Hello,

We sell hobby and school electronics under our own brand and have them made under contract. We want to add a compact bed-slinger 3D printer for filament, for people who have never owned one. We expect to sell 300,000 a year.

It should print objects up to 180 x 180 x 180 mm and 1 kg, from 1.75 mm filament. Head and plate should move at up to 500 mm/s and accelerate at 10 m/s2. The nozzle has to reach 300 °C and the plate 80 °C.

It will stand on desks and shelves in heated rooms. With every axis at its ends, the rigid parts must stay within 450 mm deep, 400 mm wide and 500 mm high; cables, filament tube and spool don't count. One person should carry it easily, so keep it under 6.5 kg. It runs on 100 to 240 V mains and must satisfy IEC 62368-1.

Our buyers won't adjust anything. The printer has to find the plate's height itself, and nothing may sink when the power fails. They should be able to swap a blocked nozzle without tools, and watch a print from their phone.

We are also planning a separate feeder for four spools, which ends in four tubes of 4 mm outside diameter. The printer must accept these and change from one filament to another with nobody present, including getting rid of the waste.

The manufacturer is a large contract maker of household appliances. It has presses, plastics and rubber moulding, foundries, machining, tube and wire work, welding, glass and wood suppliers, coating lines and electronics assembly, and buys standard motion parts freely.

Regards,
Product management

**Design reasoning**

**What the brief comes down to**

1. At 10 m/s2 the axes reach 500 mm/s within 0.5² / (2 x 10) = 12.5 mm, so top speed matters even on small prints. The bed is the heavy axis: about 0.9 kg of its own and 1 kg of print need 1.9 x 10 = 19 N. The head, about 0.45 kg, needs 4.5 N.
2. Unattended filament changes need a cut, a purge and a wiped nozzle. These need travel beyond the 180 mm, but should add no motors to the head.

**One column or two**

3. A gantry on two columns is stiffer. Its width would be 204 mm of head travel, a 52 mm head and two 50 mm columns, or 356 mm. That is only 2 mm narrower than an arm on one column, at 358 mm. A second column with rail and screw adds about 1 kg and brings 5.5 kg up to the 6.5 kg limit. I choose one column at the right rear, which also leaves the plate open from the left.
4. The price is an overhanging arm. The beam is a 20 x 26 mm aluminium profile with I = 20,000 mm4. With the head 203 mm beyond its support, 4.5 N bends it by 4.5 x 203³ / (3 x 70,000 x 20,000) = 0.01 mm. The beam is therefore not the soft spot; the Z guide is. It sees 4.5 N x 222 mm = 1 N·m from the head alone, so it gets a 15 mm rail with a 58.8 mm block.
5. The column is a 50 x 50 mm profile. It and the bed rail share one cast frame, whose seats are machined in one set-up, so squareness doesn't depend on plastic covers.

**A bed on one rail**

6. Two spaced rails would steady the plate's corners, but they must be set parallel, and the second would lie over the power supply. One rail 24 mm wide with a 60 mm block stands in the middle instead. Its bed travels 187 mm: 180 for printing and 7 for wiping.
7. A 20-tooth pulley moves the belt 40 mm a turn. The 0.4 N·m motor gives 0.4 / 0.00637 = 63 N at most; I count on 40 N against the 19 N needed. The head's 0.3 N·m motor gives 47 N at most, and I count on 30 N.
8. Both belts are tightened by a spring and then locked by two screws, so belt tension doesn't depend on the assembler.

**An arm that stays up**

9. A belt would let the arm sink when the power fails. A Tr8 x 2 screw has a lead angle of 5.2°, below the friction angle of about 8.5° for brass on steel at a coefficient of 0.15, so it holds without a brake. Arm and head weigh about 14 N; the drive gives 180 N.

**Feeding and melting**

10. A small motor with a 12-tooth pinion drives a 48-tooth wheel. That gives 0.1 x 4 x 0.9 = 0.36 N·m, or 100 N at the 3.6 mm radius of the feed barrel. A second barrel, geared to the first, presses the filament by a spring. The barrels are 1.3 mm apart when empty, so 1.75 mm filament always opens them and takes the spring's force.
11. The heat break is a stainless tube, 3 mm outside and 2 mm inside. Over the 4 mm between nozzle and sink it conducts about 16 x 3.9e-6 x 250 / 0.004 = 4 W, which a finned sink and a 25 mm fan must carry off. That the sink stays below about 55 °C, where PLA softens, is still to be measured.
12. Sink, heat break and nozzle form one unit. A magnet locates it and a wire clasp holds it on the heater. The front lid and silicone sock pull off, the clasp swings open by finger, and the unit comes out forward.
13. The heater's carrier hangs on two short bars of the head block. A touch of the nozzle twists them and moves the sink's stem toward a coil, which finds the plate's height.

**Changing filament with the motors already there**

14. Four tube inlets run together in a hub on the head. A cutter motor would add mass to the head, so the X axis does the work: at its right end a lever meets a fixed horn. The horn pushes 53 mm from the pivot and the blade sits at 16.6 mm, so 30 N becomes about 96 N, before friction and the lever's return spring.
15. At the left end, outside the bed, the head swings a rocker that brings a tray and a silicone lip under the nozzle. On the way back the spring flicks the waste off.

**150 W shared between two heaters**

16. At full load the bed takes 3.4 A, the head 2.8 A, the motors 0.9 A and the small rails 0.3 A: 7.4 A at 24 V, or 178 W. The 150 W supply that fits beside the rail gives 6.3 A. The controller limits the bed to 2 A on average while the nozzle heats, which makes 6.0 A. It does so in pulses, during which the sum is still 7.4 A; unless the supply's overload rating covers them, the two heaters must take turns. The bed then warms more slowly.
17. Mains enters at the rear, close to the supply. Live and neutral are sleeved, the frame is earthed, and the floor's vents are 1 mm wide.
18. One loom runs from the base to the arm. A single 4 mm cable with USB-C plugs goes on to a board in the head, so only one cable flexes with it. The camera looks along the plate from the arm, and the mainboard has Wi-Fi.

**How the pieces are made**

At 300,000 a year tools pay for themselves, so shapes follow the tools.

- Frame, Z carriage, head block and both tensioners: die-cast A380, with draft; seats and threads are machined where needed. The bed's belt clamp is die-cast zinc.
- Column, beam and heat sinks: extruded 6063, sawn and machined. Grooves and hollows run the full length.
- Bed carriage, motor and nut brackets, bed plate, build plate and wiper tray: stamped sheet.
- Covers: moulded PC-ABS, flame-retardant around the mains. Extruder housing, lever and belt blocks: PA6-GF30. Air duct: PPS-GF40, for the heat beside it.
- Reduction wheel, indicator and rocker: moulded acetal. Sock, wiper pad and lip: compression-moulded silicone.
- Feed shaft and idler gear: turned, hobbed and case-hardened 16MnCr5.
- Bought: motors, rails, belts, pulleys, lead screw, supply, fans, heaters, screen, camera and bearings.

**Order of assembly and service**

1. Fit bed motor and tensioner to the frame, then base shell, rail and caps.
2. Set the column on two dowels and bolt it from below. Add Z motor, carriage, screw and cap.
3. Fit X motor, beam, rail and idler, then the head block with its motor and board.
4. Press the extruder together on the bench. Fit duct and heater, then the extruder, hotend and covers.
5. Lay the X belt into its blocks, let the spring draw it tight and lock it.
6. Close the motor housing; add horn, tip cap and wiper.
7. Fit bed carriage, clamp and Y belt, lock the tensioner, then fit the heated bed.
8. Fit supply and mainboard, close the bottom and test.

Two tubes in the bottom cover lead a key to the Y tensioner's screws, so that belt can be tightened without opening the base.

**Check against the brief**

- 180 mm cube: met; 180 mm in Z, 187 mm for the bed and 204 mm for the head.
- 1.75 mm filament: met; its guides are at least 2 mm wide down to the melt zone.
- 10 m/s2 with a 1 kg print: met on force, 19 N of 40 N. Motor force and print quality at 500 mm/s: to be tested.
- Size: met; 405 mm deep, 358 mm wide and 411 mm high over the moving parts.
- Mass under 6.5 kg: met, 5.5 kg.
- 300 °C and 80 °C: to be tested with the 48 W and 80 W heaters.
- 100 to 240 V: met by the supply. IEC 62368-1: to be tested.
- No sinking without power: met while the screw's coefficient of friction stays above 0.09; a greased thread under vibration is to be tested.
- Finding the plate's height: to be tested.
- Nozzle change without tools: met; lid, sock and hotend come off by hand, once the clasp is swung open by finger. A nozzle at 300 °C burns, so a warning and a cooling prompt on the screen must be worked out.
- Watching from a phone: camera and Wi-Fi are fitted; the software is to be tested.
- Four tubes and unattended changes: the inlets fit; cutting and purging are to be tested. The waste drops to the left of the bed; a bin for it isn't in the model yet and must be added. The feeder needs its own supply. Without a data link it couldn't know when to feed or draw back, so the mainboard has a USB-C socket for it, behind an opening in the base's right side. The signals over this link are still to be agreed with you, and the model doesn't settle them. Until the two can signal each other, unattended changes are missed.

Weak spots that stay open: the plate's corners overhang a single rail, and the arm rocks on one Z block. How far both give way must be worked out before release; if it is too much, they need longer or more preloaded blocks. At full motor torque the acetal wheel's teeth see about 46 MPa, more than the roughly 30 MPa that acetal endures in fatigue. The motor's current must be capped or the teeth made wider, and their life then needs a test. The nip force, about 75 N, is an estimate.

design.py (build123d, millimetres) builds the pieces and their assembly, and ends with product, the parts list, where each made piece names the folder of its shop programs. Its other words: bodies: what moves as one, the first standing still; joins: how the copies of a body hold; joints: a tree, each at 0 in the pose drawn; stops: copies that meet at the end of a range; couples: gears, screws, belts and cables; followers: pushed along until they touch; springs: their two ends; cables: drawn only; order: each copy with the way it comes from, and how far; show: about six seconds of the product at work; bends: pressed aside as the other moves; carries: the load of its use; yearly: how many are made in a year; spec: the ratings, loads, sizes and flows of such a product; drives: what moves each axis; tools: tool points with their payload; unit: two parts of one bought reducer or screw. Part 1 of 5:

FILE: design.py
"""Cantilever bed-slinger filament printer, 180 mm cube. +x is its front, +y its right side."""

import math
from collections import namedtuple
from functools import cache

from build123d import *


# ---------------------------------------------------------------- sizes
DRAFT, CAST_DRAFT, COVER_WALL = 0.6, 1.5, 2
SHUT_OFF = 3.5  # the lean of edges along which cavity and core shut on each other
PITCH = {2: 0.4, 2.5: 0.45, 3: 0.5, 4: 0.7, 6: 1}
CLEAR = {2: 2.4, 2.5: 2.9, 3: 3.4, 4: 4.5}
PILOT = {2.2: 1.7, 2.9: 2.3}  # thread-forming screws
SUNK_HEAD = 2.24  # ISO 10642: head over thread diameter
DOWEL_D, DOWEL_L, REAMED_FIT, LEAD_IN = 3, 10, 0.02, 0.3  # reamed holes are so much under size to press, or over to slip

# Base
FOOT_D, FOOT_H, RIM_Z, BASE_WALL = 12, 2, 4, 2.2
BASE_L, BASE_W, BASE_TOP, BASE_SLOPE = 315, 84, 54, 5
MID_X, MID_TOP, MID_SLOPE = (18, 250), 45, 3  # its front end
LOBE_X, LOBE_Y, LOBE_TOP, LOBE_SLOPE = (-2, 262), (85, 157), 51, 2.5  # its front end
DESK_X, DESK_ANGLE, SCREEN_DOWN = 215, 30, 25  # the screen's slope
LOBE_MID = sum(LOBE_Y) / 2
POST_Z = 34  # where the shell's bosses end
FRAME_POSTS = [(92 + 40 * k, 0) for k in range(4)]
SHELL_POSTS = [(14, 28), (76, 28), (241, 24), (301, -27), (29, 61), (76, 86), (241, 50), (241, 76), (92, 96), (6.6, 121), (208, 96), (208, 145)]
FEET = [(22, -24), (286, -24), (286, 24), (20, 140), (240, 138)]
SWITCH_AT, SWITCH_TABS, MAINS_AT, BED_LEAD_AT, LOOM_AT = (14.5, 21), (-4, 4), (50, 13), (71, 13), (90, 18)
SUPPLY_X, SUPPLY_Y, SUPPLY_Z = (108, 232), (24, 82), (8, 38)
SUPPLY_EARS = [(120, 86), (195, 86), (160, 20)]
TERMINALS = [(102, 36 + 8.5 * k) for k in range(5)]  # live, neutral, earth, minus, plus
GUARD_EARS = [(78.5, 46), (78.5, 70), (102, 83.5)]
BOARD_T, BOARD_R, MAIN_AT, MAIN_SIZE = 1.6, 2, (150, 123.5), (100, 58)
MAIN_HOLES = [(-45, -24), (-45, 24), (45, 0)]
MAIN_DRIVERS = [(-22, 0), (-6, 0), (10, 0)]
MAIN_SOCKETS = {"supply": (-35, 22.5, 11), "bed": (-20, 22.5, 11), "y motor": (10, 24, 7), "coil": (23, 24.5, 4.1), "fan": (32, 24, 6), "z motor": (-32, -24, 7), "x motor": (-17, -24, 7),
                "head": (-1, -23.5, 9), "camera": (15, -24, 6), "screen": (48, -15, 1), "antenna": (35, 7, 3.2)}  # place and height
CHIP_H, SINK_AT, SINK_H, SINK_SCREWS = 1.1, (-6, 0), 9, [(-10, -10), (10, 10)]
CARD_X, FLOOR_VENTS = 33, [(114 + 3 * k, y) for k in range(28) for y in (53, LOBE_MID)]
FEEDER_AT = (MAIN_AT[0] + 8, MAIN_AT[1] + MAIN_SIZE[1] / 2, POST_Z + 1.6)  # the mouth of the feeder's data socket, on the mainboard's upper side
BRIDGE_X, BRIDGE_Y, BRIDGE_WALL, BRIDGE_RIB, CABLE_GAP, EARTH_AT = (37.5, 70.5), (14.8, 92.2), 3, 2, (42, 76, 13), (54, 48)  # gap: from, to, top
GROMMET_NECK, LOOM_NECK, USB_SHELL, USB_DEPTH = 9, 15, (8.34, 2.56), 6.2  # USB Type-C
MAINS_CORD_D, BED_CABLE_D, LOOM_D, HEAD_CABLE_D = 5.8, 4.6, 9, 4

# Motors, belts and guides
NEMA17, NEMA17_HOLES, NEMA14, NEMA14_HOLES, MOTOR_PILOT, SHAFT_D = 42, 31, 35, 26, 22, 5
BELT_PITCH, BELT_W, BELT_T, BELT_TOOTH, PULLEY_TEETH, PULLEY_D, AXLE_D = 2, 6, 0.63, 0.75, 20, 12.22, 4  # GT2
PULLEY_HUB = 6.5  # from the belt's middle to the set screw
Guide = namedtuple("Guide", "rail_w rail_h screw seat block_w block_l height gap holes thread")
MGN12H = Guide(12, 8, 3, 3.5, 27, 45.4, 13, 3, 20, 3.5)
MGN15H = Guide(15, 10, 3, 5.5, 32, 58.8, 16, 4, 25, 4)
MGW12H = Guide(24, 8.5, 4, 4, 40, 60, 14, 3.4, 28, 3.6)

# Y axis
SEAT_Z, DECK_Z, SEAT_X, SEAT_W = 55, 47, (22, 305), 22
Y_RAIL, Y_RAIL_HOLES = (35, 292), [72 + 40 * k for k in range(6)]
SHOULDER_X, SHOULDER_Y, SHOULDER_H = (40, 287), 13.7, 1.5  # the rail's reference edge
CAP_L, CAP_TOP, CAP_SCREWS = 16, 67, [(-7, -6.5), (-7, 6.5)]
Y_BELT_Y, Y_BELT_Z, Y_IDLER_X, Y_MOTOR_X, Y_MOTOR_Y = -28, 25.5, 21, 287, -12
BRACKET_T, BRACKET_SCREWS = 2, [(247, 0), (259, 0)]
TENSION_SCREWS, TENSION_T, TENSION_SPRING = [(38, 0), (56, 0)], 4, (28, 41.2, -20)  # spring: from, to, y
BASE_COIL_AT = (28, -24.7, 41)
CLAMP_Y, CLAMP_T, CLAMP_SCREWS, CLAMP_TEETH = -22.3, 4, (-6, 6), range(-11, 12, BELT_PITCH)

# Bed
BED_X, PLATE, PLATE_TAB = 161, 184, 8
CARRIAGE_Z = SEAT_Z + MGW12H.height
CARRIAGE_T, TRAY_Z, BED_Z, BED_T, MAGNET_T, PLATE_T = 2, 74, 78, 2, 1, 0.5
PLATE_Z = BED_Z + BED_T + MAGNET_T
BED_SCREWS = [(x, y) for x in (-60, 60) for y in (-60, 60)]
STRIP_X, STRIP_T, STRIP_SCREWS = -96, 2, (-19, 19)
PAD_X, PAD_Y, PAD_GRIP, EAR_Y = (-98, -93), (-89, -64), 0.08, (25.4, 28)
RELIEF_Y, RELIEF_Z, RELIEF_SCREWS = 68, 76, [(-86, 59), (-86, 77)]

# Column and Z axis
COLUMN_AT, COLUMN, COLUMN_R, COLUMN_WALL = (47.5, 120), 50, 10, 2.5
COLUMN_Z, COLUMN_TOP, HEIGHT = LOBE_TOP - BASE_WALL, 350, 365
PORTS, COLUMN_DOWELS = [(x, y) for x in (-17.5, 17.5) for y in (-17.5, 17.5)], [(18.5, 0), (-9, -21.5)]
Z_SEAT, Z_SEAT_W, Z_RAIL, Z_RAIL_HOLES, Z_STOP_SCREW = 21.5, 15.4, (58, 341), [80 + 40 * k for k in range(7)], 346
SPOOL_SCREWS, SPOOL_WALL, SPOOL_Y, SPOOL_Z, SPOOL_LIP = [(-8.5, 127), (-8.5, 150)], 4.5, (-15, 8), (121, 156), 2.2
FOOT_FLAT, FOOT_SLOT = (-6, 71.5, 1), (-2, 56, 66, 4)  # flat: edge, top, depth; slot: middle, from, to, width
Z_MOTOR_Z, Z_PLATE_T, Z_PLATE_SCREWS = 38.5, 2, [(x, y) for x in (-26.5, 26.5) for y in (-12, 12)]
COUPLING_Z, COUPLING_SCREWS, LEAD, LEAD_SCREW = 50, (6, 16), 2, (62, 356)

# Arm, about the beam's centre line
ARM_X, ARM_Z, BEAM_W, BEAM_H, BEAM_Y = 115, 293, 20, 26, (-149.5, 146)
GROOVE_W, GROOVE_Z, BEAM_SCREWS, LOCK_HOLE_Y = 9, 6.8, (107, 130), 104
X_RAIL, X_RAIL_HOLES, X_STOP_SCREW = (-130, 127.5), [117.5 - 25 * k for k in range(10)], 136.8
X_BELT_Z, X_IDLER_Y, X_MOTOR_Y, X_MOTOR_X = 4.5, -141, 171, -14
Z_BLOCK_Z, SADDLE_Y = 2.5, (101, 146)
SADDLE_X = COLUMN_AT[0] + Z_SEAT + MGN15H.height - ARM_X
NUT_X, NUT_Z, NUT_T, NUT_HOLES, NUT_BRACKET_SCREWS = COLUMN_AT[0] - ARM_X, 18, 3, 9.5, [(-35, -7), (-35, 7)]
HOUSING_X, HOUSING_Y, HOUSING_Z = (-62.5, 30), (140.5, 196), (-25, 31)
HOUSING_POSTS, FLOOR_SCREWS = [(25.8, 187), (25.8, 163), (-58.3, 171)], [(-6.5, 156), (-6.5, 186)]
VENTS = [(-51 + 3.8 * i, 159.5 + 3.7 * j) for i in range(11) for j in range(8)]
ARM_LEAD_AT, ARM_LOOM_AT, TUBE_GUIDE_AT = (12, 185), (10, 183), (-39, 200.5)
CAMERA_AT, LAMP_AT = (1, -19.3), (12, -19.3)
HORN_Y, HORN_PIN, HORN_TIP, HORN_SCREW = (145, 157), (45, 50), 126, (13.5, 151)
HORN_TENONS, TENON_SIZE, TENON_DEPTH = (6.6, 20.6), (3.6, 7), 3.5
HORN_SOLE, ROOF_Z = 3, HOUSING_Z[1] - COVER_WALL
TIP_Y, TIP_HALF, TIP_SCREW, TIP_KEY = (-152, -132), (11.7, 14.7), (-5.4, -137.5), (3.5, -141.5)
TIP_FLOOR, TIP_FILLET = -150.3, 0.7
WIPER_AT, WIPER_Y, TRAY_SCREWS = (13.5, -46.5), (-137, -105), [(30, -121), (30, -111)]
WIPER_Z, WIPER_ROOT = (-54, -39), -142
ROCKER_AT, ROCKER_W, ROCKER_ARMS, ROCKER_LEAN, ROCKER_SWING = (-126, -43.5), 5.6, (11, 10.3), 25, 58
WIPER_SPRING = (-124.9, -109, -49)  # from, to, height

# Toolhead, about the beam's centre line in the head's middle plane
HEAD_Y, HEAD_W, HEAD_TOP, HEAD_BOTTOM = -5, 52, 70, -19.5
HEAD_BACK, HEAD_SEAM, LID_SEAM, HEAD_FRONT, LID_TOP = -21.5, 31, 55, 59, 62
BLOCK_X = BEAM_W / 2 + MGN12H.height
BLOCK_FACE = BLOCK_X + 3
BELT_BLOCK_Y, BELT_BLOCK_T, BELT_SCREWS, BELT_SCREW_Z, BELT_BLOCK_TEETH = 22, 5, (-8.4, 0, 8.4), 19, range(-4, 9, BELT_PITCH)
BEAM_GAP = 1.2  # under what runs along the beam
SHELF_END, SHELF_TOP, SLIDE_T, SLIDE_SCREWS, SLIDE_SPRING = -12.5, 22.8, 3.5, (-12, 12), (-4, 8.7, 17.8)  # spring: from, to, height
PATH_X, PATH_Y, NOZZLE_Z = 45, -2.5, -38.5  # the filament's path
E_MOTOR_Z, E_MOTOR_L = 47, 26
MODULE, PINION_TEETH, WHEEL_TEETH, FEED_TEETH = 0.5, 12, 48, 17
FEED_Y, IDLER_Y = (PATH_Y + side * MODULE * FEED_TEETH / 2 for side in (1, -1))
FEED_Z = E_MOTOR_Z - math.sqrt((MODULE * (PINION_TEETH + WHEEL_TEETH) / 2) ** 2 - FEED_Y**2)
FEED_D, FEED_TEETH_X, FEED_END, BEARINGS_X, IDLER_BEARINGS_X = 7.2, (39, 42), 48, (29, 51.5), (36.2, 48.3)
EXTRUDER_X, EXTRUDER_Z, EXTRUDER_W = (29, 31, 55), (15, 58), 38
EXTRUDER_SCREWS, EXTRUDER_PEGS = [(-15.5, 50.5), (15.5, 50.5), (-15.5, 18.5), (15.5, 18.5)], [(-15.5, 42), (15.5, 26)]
IDLER_PIVOT, PINCH_Z, PINCH_Y, PINCH_SCREW = (-9.2, 20.7), 44.5, (-18.3, -11), (6, 5)
LEVER_PIVOT, LEVER_X, LEVER_Y, LEVER_SPRING = (16.5, -3), (41, 49), 34, (12, 24.8, 25)  # spring: from, to, height
LEVER_STOP, LEVER_STOP_Z = 18.4, (-13, -9)
BLADE_Z, BLADE_T, BLADE_Y, BLADE_FLOOR, FINGER_Y = 13.1, 1, (-1.2, 20.8), (8.4, 11.6), 17
SINK_Y, SINK_Z, HOTEND_PLAY, MAGNET_AT, STEM_TOP = (-8.5, 8), (-10, 12.7), 0.3, (33, 2), 5.4
HEAD_COIL_AT, CARRIER_X = (36.7, PATH_Y, STEM_TOP + 0.4), (24, 29)
BREAK_Z, NOZZLE_TOP, NOZZLE_D, COLLAR_D, COLLAR_Z, WAIST_D, WAIST_Z = (-17.5, 11.2), -14, 7, 9, -17, 5.5, -19
FORK_PLAY = 0.15  # under the heater's fork in the nozzle's waist
SEAT_HALF, SEAT_BOTTOM, CLASP_D, CLASP_R, CLASP_Z = 4.5, -32.5, 0.8, 1.6, (-27, -20)
CLASP_HINGE, CLASP_DETENT = (PATH_X - 1.5, PATH_Y + SEAT_HALF + 0.45), (PATH_X - 2.9, PATH_Y - 6)
HEATER_SCREWS, BLOWER_SCREWS, DUCT_SCREW = [(PATH_Y, -7), (PATH_Y, -14), (7, -18)], [(15, -30), (-4, -30)], (-16.7, -16)
FAN_AT, FAN_Y, FAN_SCREWS = (42.5, -3), -13.5, [(32.5, 7), (52.5, -13)]
BLOWER_X, BLOWER_Z, DUCT_BOTTOM, DUCT_WALL, DUCT_LEGS, SPOUT_ANGLE = -0.5, (-35, -20), -36.3, 1.3, (9, 22.5), 26  # legs: from the nozzle
BARRELS, SHELL_FOOT, SHELL_FOOT_T = [(-20.5, 64.5), (20.5, 64.5)], (17.3, -16.5), 2.5  # the foot
LID_HOOKS, REAR_HOOK_Z = [(-1, 20), (-1, 54), (1, -3)], 29.3
HUB_SEAT_TOP, HUB_TOP, HUB_SCREWS = 74, 107.5, [(PATH_X, PATH_Y - 11.5), (PATH_X, PATH_Y + 11.5)]
SENSOR_Z, HUB_ARM, HUB_ARM_W = HUB_SEAT_TOP - 7.5, (3.9, 5.1), 5
HUB_CATCH, HUB_BARB = SENSOR_Z - 0.25, 2.45  # the barbs' catch, with room under the seat's roof, and their length
COLLET_D, COLLET_GRIP, COLLET_PRESS = 5.2, 2.8, 0.18
INLETS = [(x, y) for x in (-3.5, 3.5) for y in (-3.5, 3.5)]
HEAD_BOARD_SIZE, HEAD_BOARD_GAP, HEAD_BOARD_HOLES = (42, 40), 4, [(-13, -13), (13, -13), (13, 13)]
HEAD_BOARD_X, USB_MOUTH_Z = BLOCK_X - E_MOTOR_L - HEAD_BOARD_GAP, E_MOTOR_Z + HEAD_BOARD_SIZE[1] / 2
NECK_X, NECK_TOP = HEAD_BOARD_X - BOARD_T - 1.6, 80  # over the socket
HEAD_SOCKETS = {"lead": (0, 20, 1.6), "motor": (0, -15.5, 4.1), "heater": (-15.5, -2.2, 4.1), "blower": (-15.5, 8.7, 4.1), "fan": (16.5, -4, 4.1), "coil": (16.5, 4, 4.3), "sensor": (-11.5, 16.3, 2)}

Z_DOWN = ARM_Z + NOZZLE_Z - PLATE_Z - PLATE_T
Y_RANGE = (ARM_X + PATH_X - BED_X - 90, ARM_X + PATH_X - BED_X + 97)
X_RANGE = (-105 - HEAD_Y - PATH_Y, 99 - HEAD_Y - PATH_Y)
UP, DOWN, FRONT, BACK, RIGHT, LEFT = (0, 0, 1), (0, 0, -1), (1, 0, 0), (-1, 0, 0), (0, 1, 0), (0, -1, 0)

# ---------------------------------------------------------------- sketches and features
Disc = namedtuple("Disc", "u v d")
Drilled = namedtuple("Drilled", "at way d depth tap blind sink", defaults=(False, False, 0))
SKETCH_AXES = {"x": (RIGHT, UP, FRONT), "y": (FRONT, UP, RIGHT), "z": (FRONT, RIGHT, UP)}


def rect(u0, u1, v0, v1, r=0):
    """A rectangle between two pairs of edges, as corners (u, v, radius)."""
    return [(u0, v0, r), (u1, v0, r), (u1, v1, r), (u0, v1, r)]


def around(u, v, length, width, r=0):
    """A rectangle about its middle."""
    return rect(u - length / 2, u + length / 2, v - width / 2, v + width / 2, r)


def square(size, u=0, v=0):
    """The four places of a square hole pattern."""
    return [(u + i * size / 2, v + j * size / 2) for i in (-1, 1) for j in (-1, 1)]


def discs(places, d):
    return [Disc(u, v, d) for u, v in places]


def sketch(outline, flip=1):
    """A disc, or a polygon whose corners (u, v) or (u, v, radius) are rounded."""
    with BuildSketch() as drawn:
        if isinstance(outline, Disc):
            with Locations((outline.u, flip * outline.v)):
                Circle(outline.d / 2)
        else:
            corners = [(Vector(c[0], flip * c[1]), c[2] if len(c) > 2 else 0) for c in outline]
            if sum(a.cross(b).Z for (a, _), (b, _) in zip(corners, corners[1:] + corners[:1])) < 0:
                corners.reverse()
            turns = []
            for k, (corner, r) in enumerate(corners):
                a, b = ((corners[(k + step) % len(corners)][0] - corner).normalized() for step in (-1, 1))
                half = math.radians(a.get_angle(b)) / 2
                turns.append((corner + a * (r / math.tan(half)), corner + (a + b).normalized() * (r / math.sin(half) - r), corner + b * (r / math.tan(half)), r))
            with BuildLine():
                for (start, middle, end, r), following in zip(turns, turns[1:] + turns[:1]):
                    if r:
                        ThreePointArc(start, middle, end)
                    if (following[0] - end).length > 1e-6:
                        Line(end, following[0])
            make_face()
    return drawn.face() if drawn.face().normal_at().Z > 0 else -drawn.face()


def prism(axis, start, end, outline, draft=0, edge=0, to=None):
    """An outline, in the two other coordinates, extruded from start to end; it narrows by the draft, or to a second outline, and its end is rounded by edge."""
    u, v, normal = map(Vector, SKETCH_AXES[axis])
    plane = Plane(normal * start, x_dir=u, z_dir=normal * math.copysign(1, end - start))
    flip, length = round(plane.y_dir.dot(v)), abs(end - start)
    with BuildPart() as tool:
        if to:
            loft([sketch(outline, flip), Pos(0, 0, length) * sketch(to, flip)], ruled=True)
        else:
            extrude(sketch(outline, flip), length, dir=UP, taper=draft)
        if edge:
            fillet(tool.faces().sort_by(Axis.Z)[-1].edges(), edge)
    return plane * tool.solid()


def pad(axis, start, end, *outlines, draft=0, edge=0):
    add([prism(axis, start, end, outline, draft, edge) for outline in outlines])


def pocket(axis, start, end, *outlines, draft=0, edge=0, to=None):
    """A pocket or hole that is open at start."""
    add([prism(axis, start, end, outline, draft, edge, to) for outline in outlines], mode=Mode.SUBTRACT)


def bore(axis, start, end, hole):
    """A round seat with a lead-in."""
    pocket(axis, start, end, hole)
    pocket(axis, start, start + math.copysign(LEAD_IN, end - start), hole._replace(d=hole.d + 2 * LEAD_IN), draft=45)


def turned(profile, plane=Plane.XY, mode=Mode.ADD):
    """A profile of (radius, height), revolved about the plane's normal."""
    with BuildPart() as tool:
        revolve(Plane.XZ * sketch(profile), Axis.Z)
    add(plane * tool.solid(), mode=mode)


def drill_depth(hole):
    return hole.depth + (3 * PITCH[hole.d] if hole.tap and hole.blind else 0)


def drill(holes):
    """Drilled holes; a tapped one has the thread's major diameter, a blind one ends in the drill's point."""
    for hole in holes:
        r, core = hole.d / 2, (hole.d - PITCH[hole.d] if hole.tap else hole.d) / 2
        mouth = [(0, 0), (hole.sink / 2, 0), (r, hole.sink / 2 - r)] if hole.sink else [(0, 0), (r, 0)]
        run_out = [(core, hole.depth), (core, drill_depth(hole))] if hole.tap else []
        end = [*run_out, (0, drill_depth(hole) + 0.6 * core)] if hole.blind else [(0, hole.depth)]
        turned(mouth + [(r, hole.depth)] + end, Plane(hole.at, z_dir=hole.way), Mode.SUBTRACT)


def reamed(at, way, d, depth, blind=False):
    return Drilled(at, way, round(d, 2), depth, blind=blind, sink=round(d + 2 * LEAD_IN, 1))


def gear(teeth, phase=0, backlash=0.06):
    """A 20 degree involute gear; with phase 0 a tooth lies on +x."""
    pitch_r, angle = MODULE * teeth / 2, math.radians(20)
    base, root, tip = pitch_r * math.cos(angle), pitch_r - 1.25 * MODULE, pitch_r + MODULE

    def flank(r, tooth, side):
        roll = math.acos(min(base / r, 1))
        half = (math.pi * MODULE - 2 * backlash) / (4 * pitch_r) + math.tan(angle) - angle - math.tan(roll) + roll
        turn = math.radians(phase) + 2 * math.pi * tooth / teeth + side * half
        return r * math.cos(turn), r * math.sin(turn)

    low = max(base, root)
    with BuildSketch() as drawn:
        with BuildLine():
            for k in range(teeth):
                for side in (-1, 1):
                    ThreePointArc(*(flank(r, k, side) for r in (low, (low + tip) / 2, tip)))
                    if low > root:
                        Line(flank(root, k, side), flank(low, k, side))
                Line(flank(tip, k, -1), flank(tip, k, 1))
                Line(flank(root, k, 1), flank(root, k + 1, -1))
        make_face()
    return drawn.face()


def seat(point, way, toward=None):
    """The place of a piece whose +z points that way (a screw's head), and whose +x points toward."""
    return Location(Plane(point, x_dir=toward, z_dir=way) if toward else Plane(point, z_dir=way))


# ---------------------------------------------------------------- standard and bought parts
def key_socket(top, across, depth):
    with BuildSketch(Plane.XY.offset(top)) as hexagon:
        RegularPolygon(across / 2, 6, major_radius=False)
    extrude(hexagon.sketch, -depth, mode=Mode.SUBTRACT)


def shank(d, length):
    return [(0, -length), (0.38 * d, -length), (d / 2, 0.12 * d - length)]


@cache
def make_socket_screw(d, length):
    """ISO 4762"""
    head, key = {2: (3.8, 1.5), 2.5: (4.5, 2), 3: (5.5, 2.5), 4: (7, 3)}[d]
    with BuildPart() as screw:
        turned(shank(d, length) + [(d / 2, 0), (head / 2, 0), (head / 2, 0.9 * d), (head / 2 - 0.08 * d, d), (0, d)])
        key_socket(d, key, 0.55 * d)
    return screw.part


@cache
def make_button_screw(d, length):
    """ISO 7380"""
    head, high, key = {2.5: (4.7, 1.4, 1.5), 3: (5.7, 1.65, 2), 4: (7.6, 2.2, 2.5)}[d]
    with BuildPart() as screw:
        turned(shank(d, length) + [(d / 2, 0), (head / 2, 0), (head / 2, 0.15 * high), (0.4 * head, 0.68 * high, high), (0.22 * head, high), (0, high)])
        key_socket(high, key, 0.6 * high)
    return screw.part


@cache
def make_sunk_screw(d, length):
    """ISO 10642"""
    with BuildPart() as screw:
        turned(shank(d, length) + [(d / 2, (1 - SUNK_HEAD) * d / 2), (SUNK_HEAD * d / 2, 0), (0, 0)])
        key_socket(0, {2: 1.3, 2.5: 1.5, 3: 2}[d], 0.44 * d)
    return screw.part


@cache
def make_tapping_screw(d, length):
    with BuildPart() as screw:
        turned([(0, -length), (0.1 * d, -length), (d / 2, 0.8 * d - length), (d / 2, 0), (0.95 * d, 0), (0.95 * d, 0.48 * d), (0.62 * d, 0.83 * d), (0, 0.83 * d)])
        pocket("z", 0.83 * d, 0.38 * d, around(0, 0, d, 0.22 * d), around(0, 0, 0.22 * d, d))
    return screw.part


@cache
def make_set_screw(d, length):
    """ISO 4026"""
    with BuildPart() as screw:
        turned(shank(d, length) + [(d / 2, 0), (0, 0)])
        key_socket(0, d / 2, d / 2)
    return screw.part


@cache
def make_ring(outer, inner, height):
    """A washer, spacer, bearing ring or coil spring."""
    with BuildPart() as ring:
        pad("z", 0, height, Disc(0, 0, outer))
        pocket("z", 0, height, Disc(0, 0, inner))
    return ring.part


@cache
def make_pin(d, length, chamfer=0.3):
    """A dowel pin or disc magnet."""
    with BuildPart() as pin:
        turned([(0, 0), (d / 2 - chamfer, 0), (d / 2, chamfer), (d / 2, length - chamfer), (d / 2 - chamfer, length), (0, length)])
    return pin.part


def make_foot():
    with BuildPart() as foot:
        pad("z", 0, -FOOT_H, Disc(0, 0, FOOT_D), draft=25)
    return foot.part


@cache
def make_stator(size, holes, length, shaft):
    """A stepper's case: end bells, lamination stack and socket. Its face is z = 0."""
    h = size / 2

    def cropped(c):
        return [(h, c - h), (h, h - c), (h - c, h), (c - h, h), (-h, h - c), (-h, c - h), (c - h, -h), (h - c, -h)]

    with BuildPart() as stator:
        pad("z", 0, -7, cropped(3))
        pad("z", -7, 7 - length, cropped(5))
        pad("z", 7 - length, -length, cropped(3))
        pad("z", 0, 2, Disc(0, 0, MOTOR_PILOT))
        pocket("z", 2, 2 - length, Disc(0, 0, shaft + 0.1))
        pocket("z", -7, 7 - length, Disc(0, 0, 0.6 * size))
        pocket("z", 0, -5, *discs(square(holes), 3))
        pocket("z", -length, 5 - length, *discs(square(holes), 3))
        pocket("x", h, h - 3, around(0, 3.5 - length, 12, 4))
    return stator.part


@cache
def make_rotor(length):
    """NEMA 17: a 5 mm shaft with a flat."""
    with BuildPart() as rotor:
        pad("z", 2.1 - length, 22, Disc(0, 0, SHAFT_D))
        pad("z", 7.1 - length, -7.1, Disc(0, 0, 0.6 * NEMA17 - 0.4))
        pocket("z", 22, 4, rect(2, 3, -3, 3))
    return rotor.part


def make_extruder_rotor():
    with BuildPart() as rotor:
        pad("z", 2.1 - E_MOTOR_L, 9, Disc(0, 0, 4.5))
        pad("z", 7.1 - E_MOTOR_L, -7.1, Disc(0, 0, 0.6 * NEMA14 - 0.4))
        extrude(Pos(0, 0, 9) * gear(PINION_TEETH), 4, dir=UP)
    return rotor.part


def belt_teeth():
    """The toothed rim of a GT2 wheel, about z = 0."""
    with BuildSketch() as rim:
        Circle(PULLEY_D / 2)
        with PolarLocations(PULLEY_D / 2 - 0.2, PULLEY_TEETH):
            Circle(0.56, mode=Mode.SUBTRACT)
    extrude(rim.sketch, 3.5, both=True)


def make_pulley():
    with BuildPart() as pulley:
        belt_teeth()
        pad("z", 3.5, 5, Disc(0, 0, 16))
        pad("z", -3.5, -9.5, Disc(0, 0, 16))
        pocket("z", 5, -9.5, Disc(0, 0, SHAFT_D))
        pocket("x", 8, 0, Disc(0, -PULLEY_HUB, 3))
    return pulley.part


def make_idler():
    with BuildPart() as idler:
        belt_teeth()
        for side in (-1, 1):
            pad("z", 3.5 * side, 4.2 * side, Disc(0, 0, 15))
        pocket("z", 4.2, -4.2, Disc(0, 0, 6.06))
        pocket("z", 2, -2, Disc(0, 0, 8.06))
    return idler.part


def make_idler_race():
    with BuildPart() as race:
        pad("z", -GROOVE_W / 2, GROOVE_W / 2, Disc(0, 0, 6))
        pad("z", -1.95, 1.95, Disc(0, 0, 8))
        pocket("z", -GROOVE_W / 2, GROOVE_W / 2, Disc(0, 0, AXLE_D))
    return race.part


def make_belt(span):
    # an open length with both ends in toothed jaws, drawn as a closed loop of its backing
    with BuildPart() as belt:
        with BuildSketch():
            with Locations((span / 2, 0)):
                SlotCenterToCenter(span, PULLEY_D + 2 * BELT_T)
                SlotCenterToCenter(span, PULLEY_D + 0.02, mode=Mode.SUBTRACT)
        extrude(amount=BELT_W / 2, both=True)
    return belt.part


def belt_jaw(level, teeth):
    """A slot for a GT2 belt that runs at that level, with a groove for each tooth; it runs out a pitch beyond the outer ones."""
    floor, roof, ends = level - 0.07, level + BELT_T + 0.07, (teeth[0] - BELT_PITCH, teeth[-1] + BELT_PITCH)
    grooves = [corner for u in teeth for corner in ((u - 0.62, floor), (u - 0.58, floor - BELT_TOOTH, 0.45), (u + 0.58, floor - BELT_TOOTH, 0.45), (u + 0.62, floor))]
    return [(ends[0], roof), (ends[0], floor), *grooves, (ends[1], floor), (ends[1], roof)]


def rail_section(guide, play=0):
    w, h, race = guide.rail_w / 2 + play, guide.rail_h + play, guide.rail_h - 2.6
    side = [(w, 0), (w, race - 1.2 + play), (w - 1, race - 0.5 + play), (w - 1, race + 0.5 - play), (w, race + 1.2 - play), (w, h, 0.4)]
    return side + [(-u, *rest) for u, *rest in side[::-1]]


def make_rail(guide, ends, holes):
    """A profile rail along x, on z = 0."""
    places = [(x, 0) for x in holes]
    with BuildPart() as rail:
        pad("x", *ends, rail_section(guide))
        pocket("z", guide.rail_h, guide.seat, *discs(places, 2 * guide.screw))
        pocket("z", guide.seat, 0, *discs(places, guide.screw + 0.5))
    return rail.part


def make_rail_block(guide):
    w, l = guide.block_w / 2, guide.block_l / 2
    with BuildPart() as block:
        pad("x", 6 - l, l - 6, rect(-w, w, guide.gap, guide.height, 0.5))
        pad("x", -l, l, rect(0.4 - w, w - 0.4, guide.gap + 0.2, guide.height - 0.4, 1))
        pocket("x", -l, l, rail_section(guide, 0.03))
        pocket("z", guide.height, guide.height - guide.thread, *discs(square(guide.holes), 3))
        for end in (-l, l):  # the end seals' screws and the oil hole
            pocket("x", end, end - math.copysign(0.8, end), *(Disc(side * (w - 4.5), guide.height - 4.5, 3.4) for side in (-1, 1)), Disc(0, guide.height - 2.7, 2))
    return block.part


def make_coupling():
    with BuildPart() as coupling:
        turned([(2.5, 0), (7.5, 0), (8, 0.5), (8, 21.5), (7.5, 22), (4, 22), (4, LEAD_SCREW[0] - COUPLING_Z), (2.5, LEAD_SCREW[0] - COUPLING_Z)])
        pocket("x", 8, 0, *(Disc(0, z, 3) for z in COUPLING_SCREWS))
    return coupling.part


def make_lead_screw():
    # Tr8 x 2, drawn at its major diameter
    return make_pin(8, LEAD_SCREW[1] - LEAD_SCREW[0], 0.6)


def make_lead_nut():
    with BuildPart() as nut:
        pad("z", 0, -4, around(0, 0, 10.2, 26, 3))
        pad("z", 0, 11, Disc(0, 0, 10.2))
        pocket("z", 11, -4, Disc(0, 0, 8.1), Disc(0, -NUT_HOLES, 3), Disc(0, NUT_HOLES, 3))
    return nut.part


def make_bush(bore, neck, outer, length, wall):
    """A snap-in bush in two halves, which close round its cable; the wall's outside is z = 0."""
    with BuildPart() as bush:
        turned([(bore / 2, length), (outer / 2 - 0.7, length, 0.6), (outer / 2, 0), (neck / 2, 0), (neck / 2, -wall - 0.1), (neck / 2 + 0.7, -wall - 0.1), (neck / 2 - 0.4, -wall - 3), (bore / 2, -wall - 3)])
    return bush.part


def make_grommet(cable):
    """A cable's anchorage: its square neck slides into a notch and can't turn, and the flange behind the wall takes the pull."""
    with BuildPart() as grommet:
        pad("z", 0, 12, Disc(0, 0, 12), draft=3, edge=0.6)
        pad("z", 0, -BASE_WALL - 0.1, around(0, 0, GROMMET_NECK, GROMMET_NECK, 1.5))
        pad("z", -BASE_WALL - 0.1, -BASE_WALL - 3, around(0, 0, GROMMET_NECK + 4, GROMMET_NECK + 4, 1))
        pocket("z", 12, -BASE_WALL - 3, Disc(0, 0, cable))
    return grommet.part


def usb_shell(grow=0):
    return around(0, 0, USB_SHELL[0] + 2 * grow, USB_SHELL[1] + 2 * grow, 1.1 + grow)


def make_usb_socket(length):
    """USB Type-C; its mouth is z = 0."""
    with BuildPart() as socket:
        pad("z", 0, -length, usb_shell(0.32))
        pocket("z", 0, -USB_DEPTH, usb_shell(-0.01))  # its contact springs grip the plug
    return socket.part


ANGLE_PLUG_H, ANGLE_PLUG_LEAD, HEAD_PLUG_BODY = 11, (15, 7), (13.2, 7.2, 14.5)  # lead: where it leaves, from the mouth


def make_angle_plug():
    # USB Type-C; the lead leaves at its side
    with BuildPart() as plug:
        pad("z", -USB_DEPTH, 0.5, usb_shell())
        pad("z", 0.5, ANGLE_PLUG_H, around(0, 0, 12.3, 6.5, 2), edge=1)
        pad("x", 0, -ANGLE_PLUG_LEAD[0], Disc(0, ANGLE_PLUG_LEAD[1], 6), edge=0.6)
    return plug.part


def make_head_plug():
    # USB Type-C, with the end of its lead; the relief is moulded over both
    length, width, height = HEAD_PLUG_BODY
    with BuildPart() as plug:
        pad("z", -USB_DEPTH, 0.1, usb_shell())
        pad("z", 0.1, height, around(0, 0, length, width, 1))
        pad("z", height, NECK_TOP + 18 - USB_MOUTH_Z, Disc(0, 0, HEAD_CABLE_D))
    return plug.part


def make_receptacle():
    # for the switch's 4.8 x 0.8 tabs
    with BuildPart() as receptacle:
        pad("z", -11, -22, around(0, 0, 4, 7.4, 1))
        pocket("z", -11, -16, around(0, 0, 0.78, 4.78))
        pocket("z", -22, -16, around(0, 0, 2.6, 4.78))
    return receptacle.part


def make_earth_lug():
    with BuildPart() as lug:
        pad("z", 0, 0.8, Disc(0, 0, 8), rect(0, 8, -1.8, 1.8))
        pad("x", 7, 13, Disc(0, 1.8, 3.6))
        pocket("z", 0, 0.8, Disc(0, 0, 4.3))
        pocket("x", 13, 7, Disc(0, 1.8, 2))
    return lug.part


def make_switch():
    with BuildPart() as switch:
        pad("z", 0, 1.5, around(0, 0, 21, 10.5, 0.8))
        pad("z", 0, -11, around(0, 0, 18.8, 8.4))
        pad("y", -3.5, 3.5, [(-7.5, 1.5), (7.5, 1.5), (7.5, 2), (0, 2.6, 10), (-7, 5.4)])
        for side in (-1, 1):
            pad("y", -3, 3, [(9.4 * side, -BASE_WALL - 0.1), (10.2 * side, -BASE_WALL - 0.1), (9.4 * side, -6)])
        pad("z", -11, -16, *(around(x, 0, 0.8, 4.8) for x in SWITCH_TABS))
    return switch.part


def make_supply():
    # 24 V 150 W
    with BuildPart() as supply:
        pad("z", *SUPPLY_Z, rect(*SUPPLY_X, *SUPPLY_Y, 1.5))
        pad("z", 27, SUPPLY_Z[1], rect(96, SUPPLY_X[0], 30.5, 75.5))
        pad("z", 27, 20, *(around(x, y, 9, 7) for x, y in TERMINALS))
        pad("z", 20, 18.5, *discs(TERMINALS, 5.5))
        pad("z", POST_Z - 1, POST_Z, *(around(x, y, 10, 8.6) for x, y in SUPPLY_EARS))
        pocket("z", POST_Z - 1, POST_Z, *discs(SUPPLY_EARS, CLEAR[3]))
        pocket("z", SUPPLY_Z[0], SUPPLY_Z[0] + 1, *(around(120 + 9 * k, sum(SUPPLY_Y) / 2, 3, 44) for k in range(12)))
    return supply.part


@cache
def make_slab(length, width, height, r=0):
    """A chip or antenna."""
    with BuildPart() as slab:
        pad("z", 0, height, around(0, 0, length, width, r))
    return slab.part


def make_screen():
    # 2.4 inch touch panel
    with BuildPart() as screen:
        pad("z", 0, 3, around(0, 0, 41, 57, 3), edge=0.8)
        pocket("z", 3, 2.9, around(0, 0, 37, 49))
    return screen.part


def make_fan():
    """25 x 25 x 7, holes on a 20 mm square."""
    with BuildPart() as fan:
        pad("z", 0, 7, around(0, 0, 25, 25, 2.5))
        pocket("z", 7, 0, Disc(0, 0, 23), *discs(square(20), 2.6))
        pad("z", 0, 6.6, Disc(0, 0, 15), edge=0.6)
        pad("z", 0, 1, around(0, 0, 24, 1.5), around(0, 0, 1.5, 24))
        with BuildSketch(Plane.XY.offset(1.5)):
            with PolarLocations(9, 7):
                Rectangle(4, 0.8, rotation=25)
        extrude(amount=4)
    return fan.part


def make_blower():
    """50 x 50 x 15, its intake upward."""
    with BuildPart() as blower:
        pad("z", *BLOWER_Z, [(BLOWER_X - 25, -25, 25), (BLOCK_X, -25), (BLOCK_X, 25, 3), (BLOWER_X - 25, 25, 25)], edge=1)
        pad("x", BLOCK_X - 2, BLOCK_FACE, rect(-25, -10.5, *BLOWER_Z, 1.5))
        pocket("z", BLOWER_Z[1], BLOWER_Z[0] + 1.5, Disc(BLOWER_X, 0, 35))
        pocket("x", BLOCK_FACE, BLOWER_X, rect(-23.5, -12, BLOWER_Z[0] + 1.5, BLOWER_Z[1] - 1.5))
        pad("z", BLOWER_Z[0] + 1.5, BLOWER_Z[1] - 3, Disc(BLOWER_X, 0, 20), edge=2)
        with BuildSketch(Plane((BLOWER_X, 0, BLOWER_Z[0] + 1.5))):
            with PolarLocations(15, 18):
                Rectangle(4, 0.7, rotation=30)
        extrude(amount=11)
        pocket("x", BLOCK_X, BLOCK_X - 4.5, *discs(BLOWER_SCREWS, 2.5))
    return blower.part


def make_heater():
    # ceramic heater and thermistor on an insulating base; its fork holds the nozzle's waist, and its seat has the clasp's knuckle and notch
    left, right, face, under = PATH_Y - SEAT_HALF, PATH_Y + SEAT_HALF, CARRIER_X[1], WAIST_Z + FORK_PLAY
    with BuildPart() as heater:
        pad("x", face, face + 3, [(-7.5, -22.5, 1), (10.5, -22.5, 1.5), (10.5, -14.5, 1.5), (1, -14.5, 1), (1, -3.8, 2), (-6, -3.8, 2), (-6, -15.5), (-7.5, -17)])
        pad("y", left, right, [(face + 3, COLLAR_Z), (face + 3, -22.5), (37, -22.5), (37, SEAT_BOTTOM), (PATH_X, SEAT_BOTTOM), (PATH_X, under), (PATH_X + 2, under),
                               (PATH_X + 3, under + 0.7), (PATH_X + 3, COLLAR_Z - 0.7), (PATH_X + 2, COLLAR_Z)])
        pocket("z", under, SEAT_BOTTOM, Disc(PATH_X, PATH_Y, NOZZLE_D), Disc(*CLASP_DETENT, 2 * CLASP_R + CLASP_D + 0.05))
        pocket("z", COLLAR_Z, under, around(PATH_X + 3, PATH_Y, WAIST_D + 6.2, WAIST_D + 0.2, WAIST_D / 2))
        pad("z", CLASP_Z[0] + CLASP_R, CLASP_Z[1] - CLASP_R, Disc(*CLASP_HINGE, 2.8))
        pocket("z", *CLASP_Z, Disc(*CLASP_HINGE, CLASP_D + 0.08))
        pocket("x", face + 3, face, *discs(HEATER_SCREWS, CLEAR[2.5]))
    return heater.part


def make_filament_sensor():
    # its sprung feeler lies across the filament's path
    with BuildPart() as sensor:
        pad("z", SENSOR_Z, SENSOR_Z - 6, rect(-3.5, 3.5, 2.6, 6.2))
        pad("x", -0.6, 0.6, [(2.6, SENSOR_Z - 2), (0.2, SENSOR_Z - 5, 0.3), (2.6, SENSOR_Z - 6)])
    return sensor.part


def make_bed_heater():
    # etched foil with thermistor
    with BuildPart() as foil:
        pad("z", BED_Z, BED_Z - 0.4, around(0, 0, PLATE - 22, PLATE - 10, 3))
        pocket("z", BED_Z, BED_Z - 0.4, *discs(BED_SCREWS, 11))
    return foil.part


def make_base_coil():
    with BuildPart() as coil:
        pad("z", 0, 2.5, around(0, 0, 18, 11, 2.5))
        pocket("z", 0, 2.5, around(0, 0, 9, 4.5, 0.8))
    return coil.part


def make_collet():
    """Push-in collet for 4 mm tube."""
    with BuildPart() as collet:
        turned([(2.05, -COLLET_GRIP), (COLLET_D / 2 - 0.3, -COLLET_GRIP), (COLLET_D / 2, 0.4 - COLLET_GRIP), (COLLET_D / 2, 0), (3.3, 0), (3.3, 1.6), (2.5, 1.6), (2.05, 1)])
    return collet.part


def make_camera():
    # 1080p module
    with BuildPart() as camera:
        pad("z", 0, -5, around(0, 0, 10, 10, 0.5))
        pad("z", 0, 2.5, Disc(0, 0, 6.8))
        pocket("z", 2.5, 2, Disc(0, 0, 4))
    return camera.part


def make_lamp():
    with BuildPart() as lamp:
        pad("z", 0, -1.6, around(0, 0, 8, 8, 0.5))
        pad("z", 0, 2.2, Disc(0, 0, 4.8), edge=1)
    return lamp.part


# ---------------------------------------------------------------- base
DESK = Plane((DESK_X, LOBE_MID, LOBE_TOP)).rotated((0, DESK_ANGLE, 0))
SCREEN_AT = DESK.from_local_coords((SCREEN_DOWN, 0, 0))
MAIN_POSTS = [(MAIN_AT[0] + x, MAIN_AT[1] - y) for x, y in MAIN_HOLES]
ON_MAINBOARD = seat((*MAIN_AT, POST_Z), DOWN, FRONT)
ON_MAIN_USB = ON_MAINBOARD * Pos(*MAIN_SOCKETS["head"][:2], BOARD_T + MAIN_SOCKETS["head"][2])


def base_plans(inset):
    """The footprints of the long part, the middle part and the lobe."""
    return (rect(inset, BASE_L - inset, inset - BASE_W / 2, BASE_W / 2 - inset, 14 - inset),
            [(x, y, 12 - inset) for x, y in ((MID_X[0] + inset, 17), (MID_X[1] - inset, 17), (MID_X[1] - inset, 93 - inset), (MID_X[0] + inset, 112 - inset))],
            rect(LOBE_X[0] + inset, LOBE_X[1] - inset, LOBE_Y[0] + inset, LOBE_Y[1] - inset, 12 - inset))


@cache
def base_form(inset):
    """The base's outside, or with an inset the room in it."""
    long, middle, lobe = base_plans(inset)
    top, slope = LOBE_TOP - inset, math.tan(math.radians(DESK_ANGLE))
    knee = DESK_X - inset * math.tan(math.radians(DESK_ANGLE / 2))
    with BuildPart() as form:
        pad("z", RIM_Z, LOBE_TOP + 1, lobe, draft=LOBE_SLOPE)
        add(prism("y", 80, 160, [(-10, 0), (270, 0), (270, top - (270 - knee) * slope), (knee, top, 14 - inset), (-10, top)]), mode=Mode.INTERSECT)
        roof = form.faces().filter_by(lambda face: face.normal_at().Z > 0.5)
        fillet([e for face in roof for e in face.edges() if sum(e in other.edges() for other in roof) == 1], 5 - inset)
        pad("z", RIM_Z, BASE_TOP - inset, long, draft=BASE_SLOPE, edge=6 - inset)
        pad("z", RIM_Z, MID_TOP - inset, middle, draft=MID_SLOPE, edge=7 - inset)
    return form.part


def ceiling(x, y):
    """The height of the shell's inside over a boss."""
    return (BASE_TOP if y < 33 else MID_TOP if y < LOBE_Y[0] + 4 else LOBE_TOP) - BASE_WALL


def make_base_shell():
    with BuildPart() as shell:
        add(base_form(0))
        add(base_form(BASE_WALL), mode=Mode.SUBTRACT)
        for x, y in SHELL_POSTS + SUPPLY_EARS + GUARD_EARS + MAIN_POSTS:
            pad("z", ceiling(x, y) + 0.6, POST_Z, Disc(x, y, 6.2), draft=DRAFT)
            pocket("z", POST_Z, ceiling(x, y) + 0.3, Disc(x, y, PILOT[2.9]), draft=DRAFT)
        pocket("z", BASE_TOP + 1, BASE_TOP - 5, rect(SEAT_X[0] - 0.3, SEAT_X[1] + 0.3, -SEAT_W / 2 - 0.3, SEAT_W / 2 + 0.3, 2.3),
               rect(SHOULDER_X[0] - 0.3, SHOULDER_X[1] + 0.3, 0, SHOULDER_Y + 0.3, 1), rect(54.5, 273, CLAMP_Y - CLAMP_T / 2 - 0.7, CLAMP_Y + CLAMP_T / 2 + 0.7, 2))
        pocket("z", LOBE_TOP + 1, COLUMN_Z - 1, around(*COLUMN_AT, COLUMN + 0.6, COLUMN + 0.6, COLUMN_R + 0.3))
        pocket("z", SCREEN_AT.Z + 3, SCREEN_AT.Z - 6, around(SCREEN_AT.X, LOBE_MID, 5, 22, 1))
        pocket("x", -1, 6, around(*SWITCH_AT, 8.6, 19.3))
        for y, z in (MAINS_AT, BED_LEAD_AT):  # notches that the bottom cover closes
            pocket("z", RIM_Z, z + GROMMET_NECK / 2 + 0.1, around(MID_X[0] + 1.5, y, 6, GROMMET_NECK + 0.3), draft=0.55)
        pocket("y", LOBE_Y[1] + 1, LOBE_Y[1] - 5, Disc(*LOOM_AT, LOOM_NECK + 0.3), around(MAIN_AT[0] + CARD_X, POST_Z + 1, 14, 5, 2),  # the card's slot
               around(FEEDER_AT[0], FEEDER_AT[2], 13, 7.2, 2))  # lets the feeder's plug in
    return shell.part

def make_bottom_cover():
    posts = SHELL_POSTS + FRAME_POSTS
    with BuildPart() as cover:
        pad("z", RIM_Z, FOOT_H, *base_plans(0.6))
        pad("z", RIM_Z, POST_Z, *discs(posts, 10), draft=DRAFT)  # screw towers
        pocket("z", FOOT_H, POST_Z - 2, *discs(posts, 7.2), draft=DRAFT)
        pocket("z", POST_Z - 2, POST_Z, *discs(posts, CLEAR[3]))
        pad("z", RIM_Z, POST_Z, *discs(TENSION_SCREWS, 9), draft=DRAFT)  # they lead a key to the tensioner's screws
        pocket("z", FOOT_H, POST_Z, *discs(TENSION_SCREWS, 6), draft=DRAFT)
        pocket("z", FOOT_H, RIM_Z, *(around(x, y, 1, 36) for x, y in FLOOR_VENTS))  # 1 mm wide, as IEC 62368-1 asks under a mains supply
        for y, z in (MAINS_AT, BED_LEAD_AT):  # tongues under the grommets
            pad("z", RIM_Z, z - GROMMET_NECK / 2 - 0.1, rect(MID_X[0] + 0.7, MID_X[0] + BASE_WALL, y - GROMMET_NECK / 2, y + GROMMET_NECK / 2), draft=DRAFT)
        plug = ON_MAIN_USB * Pos(0, 0, ANGLE_PLUG_H)
        pad("z", RIM_Z, plug.position.Z, around(plug.position.X, plug.position.Y, 1.8, 8), around(plug.position.X, plug.position.Y, 8, 1.8), draft=DRAFT)  # keeps the head cable's plug in
    return cover.part


RAIL_CAP_SCREWS = [(Y_RAIL[0] + x, y) for x, y in CAP_SCREWS] + [(Y_RAIL[1] - x, y) for x, y in CAP_SCREWS]
Z_PLATE_AT = [(COLUMN_AT[0] + x, COLUMN_AT[1] + y) for x, y in Z_PLATE_SCREWS]
COLUMN_SCREWS = [(COLUMN_AT[0] + x, COLUMN_AT[1] + y) for x, y in PORTS]
PEDESTAL_Z, BRIDGE_TOP = COLUMN_Z - 4.3, MID_TOP - BASE_WALL - 0.3
FRAME_DOWELS = [reamed((COLUMN_AT[0] + x, COLUMN_AT[1] + y, COLUMN_Z), DOWN, DOWEL_D - REAMED_FIT, COLUMN_Z - PEDESTAL_Z) for x, y in COLUMN_DOWELS]
FRAME_HOLES = [
    *(Drilled((x, 0, SEAT_Z), DOWN, 4, 7, True, True) for x in Y_RAIL_HOLES[:-1]),
    Drilled((Y_RAIL_HOLES[-1], 0, SEAT_Z), DOWN, 4, SEAT_Z - DECK_Z, True),
    *(Drilled((x, y, SEAT_Z), DOWN, 3, SEAT_Z - DECK_Z, True) for x, y in TENSION_SCREWS + BRACKET_SCREWS),
    *(Drilled((x, y, SEAT_Z), DOWN, 2.5, SEAT_Z - DECK_Z, True) for x, y in RAIL_CAP_SCREWS),
    *(Drilled((x, y, COLUMN_Z), DOWN, 3, COLUMN_Z - Z_MOTOR_Z - Z_PLATE_T, True) for x, y in Z_PLATE_AT),
    *(Drilled((x, y, COLUMN_Z), DOWN, CLEAR[4], COLUMN_Z - PEDESTAL_Z) for x, y in COLUMN_SCREWS),
    Drilled((*EARTH_AT, BRIDGE_TOP), DOWN, 4, BRIDGE_TOP - 35.5, True)]


def bridge_cells():
    """The hollows between two crosses of ribs, which keep the bridge from twisting."""
    x, half, (start, end), r = sum(BRIDGE_X) / 2, (BRIDGE_X[1] - BRIDGE_X[0]) / 2 - BRIDGE_WALL, BRIDGE_Y, 1.5
    bay = (end - start) / 4
    slant = math.atan2(half, bay)
    dx, dy = BRIDGE_RIB / 2 / math.cos(slant), BRIDGE_RIB / 2 / math.sin(slant)
    sides = [[(x + side * half, y - bay + dy, r), (x + side * dx, y, r), (x + side * half, y + bay - dy, r)] for y in (start + bay, end - bay) for side in (-1, 1)]
    ends = [[(x - half + dx, y, r), (x + half - dx, y, r), (x, y + way * (bay - dy), r)] for y, way in ((start, 1), (end, -1))]
    return [*sides, *ends, [(x, start + bay + dy, r), (x + half - dx, start + 2 * bay, r), (x, end - bay - dy, r), (x - half + dx, start + 2 * bay, r)]]


def frame_casting(stock=0):
    # the rail's channel, the bridge and the column's pedestal; stock is left on both seats
    deck_top = BASE_TOP - BASE_WALL
    with BuildPart() as frame:
        pad("z", RIM_Z, deck_top, rect(SEAT_X[0] - 1.3, SEAT_X[1] + 1.3, -15, 15, 3), draft=CAST_DRAFT)
        pad("z", deck_top, SEAT_Z + stock, rect(*SEAT_X, -SEAT_W / 2, SEAT_W / 2, 2), draft=CAST_DRAFT)
        pad("z", deck_top, SEAT_Z + stock, rect(*SHOULDER_X, 9, SHOULDER_Y), draft=CAST_DRAFT)
        pad("z", SEAT_Z + stock, SEAT_Z + SHOULDER_H, rect(SHOULDER_X[0] + 0.2, SHOULDER_X[1] - 0.2, MGW12H.rail_w / 2 - stock, SHOULDER_Y - 0.1))
        pad("z", RIM_Z, BRIDGE_TOP, rect(*BRIDGE_X, 11, 97), draft=1, edge=2)
        pad("z", RIM_Z, COLUMN_Z + stock, around(*COLUMN_AT, 71, 56, 6), draft=CAST_DRAFT)
        pad("z", RIM_Z, Y_BELT_Z + 4.5, rect(40.8, 45.8, TENSION_SPRING[2] - 4.4, -13), draft=CAST_DRAFT)  # the tension spring's seat
        pocket("z", RIM_Z, DECK_Z, rect(28, 245, -12, 12), draft=CAST_DRAFT)
        pocket("z", RIM_Z, DECK_Z, rect(10, 35.5, -20, 20), rect(237, 320, -20, 20), draft=SHUT_OFF)
        pocket("z", DECK_Z, deck_top, rect(SEAT_X[0] + 10, SEAT_X[1] - 10, -8, 8, 2), draft=3, edge=1)
        pocket("z", RIM_Z, BRIDGE_TOP - BRIDGE_WALL, *bridge_cells(), draft=1, edge=0.6)
        pocket("z", RIM_Z, CABLE_GAP[2], rect(BRIDGE_X[0] - 3, BRIDGE_X[1] + 3, *CABLE_GAP[:2]), draft=8)
        pocket("z", RIM_Z, PEDESTAL_Z, around(*COLUMN_AT, 65, 50, 3), draft=CAST_DRAFT, edge=1)
        pocket("z", RIM_Z, 16, rect(77, 85, 113, 127), draft=3)
        pad("z", deck_top, 28, *(around(x, 0, 3.2, 26) for x in Y_RAIL_HOLES[1:-1]), draft=CAST_DRAFT)
        pad("z", deck_top, 10, around(Y_RAIL_HOLES[0], 0, 4, 27), draft=1)
        pad("z", deck_top, DECK_Z - 3, *(Disc(x, 0, 7.6) for x in Y_RAIL_HOLES[:-1]), draft=3)
        pad("z", deck_top, DECK_Z, Disc(Y_RAIL_HOLES[-1], 0, 7.6), *discs(TENSION_SCREWS + BRACKET_SCREWS, 7), draft=3)
        pad("z", deck_top, POST_Z, *discs(FRAME_POSTS, 7), draft=CAST_DRAFT)
        pocket("z", POST_Z, POST_Z + 9.5, *discs(FRAME_POSTS, 2.5), draft=DRAFT)
        pad("z", PEDESTAL_Z + 1, Z_MOTOR_Z + Z_PLATE_T, *(around(x + math.copysign(1.2, x - COLUMN_AT[0]), y, 9.4, 7, 2) for x, y in Z_PLATE_AT), draft=3)
        pad("z", BRIDGE_TOP - 2, 35.5, Disc(*EARTH_AT, 9), draft=3)
        pocket("z", COLUMN_Z + stock, PEDESTAL_Z, Disc(*COLUMN_AT, 24), draft=3)
    return frame.part


def make_base_frame():
    with BuildPart() as frame:
        add(frame_casting())
        drill(FRAME_HOLES + FRAME_DOWELS)
    return frame.part


def make_rail_cap():
    """The rail ends at x = 0."""
    with BuildPart() as cap:
        pad("z", BASE_TOP, CAP_TOP, rect(-CAP_L, 8, -17, 17, 5), draft=9, edge=1.5)
        pocket("z", CAP_TOP + 1, BASE_TOP, rect(-0.25, 9, -18, 18), draft=DRAFT)
        pocket("z", BASE_TOP, CAP_TOP - 2, [(2 - CAP_L, -15, 3), (-1.4, -15), (-1.4, 15), (2 - CAP_L, 15, 3)], draft=9)
        pocket("z", BASE_TOP, SEAT_Z + 0.1, rect(-2, 1, -SEAT_W / 2 - 0.3, SEAT_W / 2 + 0.3))
        pad("z", CAP_TOP - 1.5, SEAT_Z, *discs(CAP_SCREWS, 6.4), draft=DRAFT)
        pocket("z", SEAT_Z, CAP_TOP - 2, *discs(CAP_SCREWS, CLEAR[2.5] + 0.2), draft=DRAFT)
        pocket("z", CAP_TOP, CAP_TOP - 2, *discs(CAP_SCREWS, 5))
    return cap.part


BRACKET_X, BRACKET_FLANGE_END, BRACKET_REACH, BRACKET_Z = (241, 308), 264.5, 7, (4.5, 46.5)
BRACKET_PLATE = [(BRACKET_X[0], BRACKET_Z[0], 3), (BRACKET_X[1], BRACKET_Z[0], 3), (BRACKET_X[1], BRACKET_Z[1], 3), (BRACKET_FLANGE_END + 2.2, BRACKET_Z[1], 1),
                 (BRACKET_FLANGE_END + 2.2, DECK_Z - 6.5, 1), (BRACKET_FLANGE_END, DECK_Z - 6.5, 1), (BRACKET_FLANGE_END, DECK_Z - 2 * BRACKET_T), (BRACKET_X[0], DECK_Z - 2 * BRACKET_T)]
BRACKET_HOLES = [Disc(Y_MOTOR_X, Y_BELT_Z, MOTOR_PILOT + 0.4), *discs(square(NEMA17_HOLES, Y_MOTOR_X, Y_BELT_Z), CLEAR[3])]


def angle_section(u, v, leg_u, leg_v, t, r):
    """A bent angle whose outer corner is (u, v) and whose legs end at leg_u and leg_v."""
    iu, iv = u + math.copysign(t, leg_u - u), v + math.copysign(t, leg_v - v)
    return [(u, v, r + t), (leg_u, v), (leg_u, iv), (iu, iv, r), (iu, leg_v), (u, leg_v)]


def make_y_motor_bracket():
    with BuildPart() as bracket:
        pad("y", Y_MOTOR_Y, Y_MOTOR_Y - BRACKET_T, BRACKET_PLATE)
        pad("x", BRACKET_X[0], BRACKET_FLANGE_END, angle_section(Y_MOTOR_Y - BRACKET_T, DECK_Z, BRACKET_REACH, 30, BRACKET_T, BRACKET_T))
        pocket("y", Y_MOTOR_Y, Y_MOTOR_Y - BRACKET_T, *BRACKET_HOLES)
        pocket("z", DECK_Z, DECK_Z - BRACKET_T, *discs(BRACKET_SCREWS, CLEAR[3]))
    return bracket.part


Y_AXLE_HOLE = reamed((Y_IDLER_X, Y_BELT_Y - GROOVE_W / 2 - 2.7, Y_BELT_Z), RIGHT, AXLE_D - REAMED_FIT, GROOVE_W + 6)


def y_tensioner_casting():
    """The idler's fork; a spring beside the belt pushes it back with 65 N, and two screws in slots lock it."""
    left, right, under, (face, _, spring_y) = Y_BELT_Y - GROOVE_W / 2, Y_BELT_Y + GROOVE_W / 2, DECK_Z - TENSION_T, TENSION_SPRING
    with BuildPart() as slider:
        pad("z", DECK_Z, under, [(14.5, left - 2.8, 1), (face, left - 2.8), (face, -10, 3), (63, -10, 2), (63, 10, 2), (14.5, 10, 3)], draft=0.55)
        pad("z", DECK_Z, Y_BELT_Z - 6, rect(14.5, face, left - 2.8, left + 0.18, 1), rect(14.5, face, right - 0.18, right + 3.2, 1), draft=0.55)
        pad("z", DECK_Z, 35.5, rect(face - 2.5, face, left - 2, -15.5), draft=0.55)
        pad("z", DECK_Z, Y_BELT_Z - 4, rect(face - 3.5, face, right + 1, spring_y + 4), draft=0.55)
        pad("x", face - 1, face + 5, Disc(spring_y, Y_BELT_Z, 4.2), edge=0.8)
        pocket("z", DECK_Z, under, *(around(x, y, 6.8, CLEAR[3] + 0.2, 1.8) for x, y in TENSION_SCREWS), draft=CAST_DRAFT)
    return slider.part


def make_y_tensioner():
    with BuildPart() as slider:
        add(y_tensioner_casting())
        drill([Y_AXLE_HOLE])
    return slider.part


GUARD_X, GUARD_Y, GUARD_FLOOR = (83.5, 107.6), (27.5, 78.5), 11


def make_terminal_cover():
    (back, front), (left, right) = GUARD_X, GUARD_Y
    plan = [(back, left, 3), (front, left, 1), (front, right, 1), (back, right, 3)]
    with BuildPart() as guard:
        pad("z", POST_Z - 2, GUARD_FLOOR, plan, draft=1)
        pad("z", POST_Z - 2, POST_Z, plan, *(around(x + 1, y, 10, 8, 2) for x, y in GUARD_EARS[:2]), around(GUARD_EARS[2][0], GUARD_EARS[2][1] - 2, 7.4, 12, 2))
        pocket("z", POST_Z, GUARD_FLOOR + 1.8, rect(back + 1.8, front + 2, left + 1.8, right - 1.8, 1.5), draft=1)
        pocket("z", POST_Z, GUARD_FLOOR + 1.8, rect(front - 1.8, front + 4, left - 2, right + 2), draft=SHUT_OFF)
        pocket("z", POST_Z, 14, rect(back - 1.5, back + 4, 32.3, 41.8), rect(back - 1.5, back + 4, 50.2, 57.8), rect(86.8, 96.8, right - 4, right + 1.5), draft=SHUT_OFF)
        pocket("z", POST_Z, POST_Z - 2, *discs(GUARD_EARS, CLEAR[3]))
    return guard.part
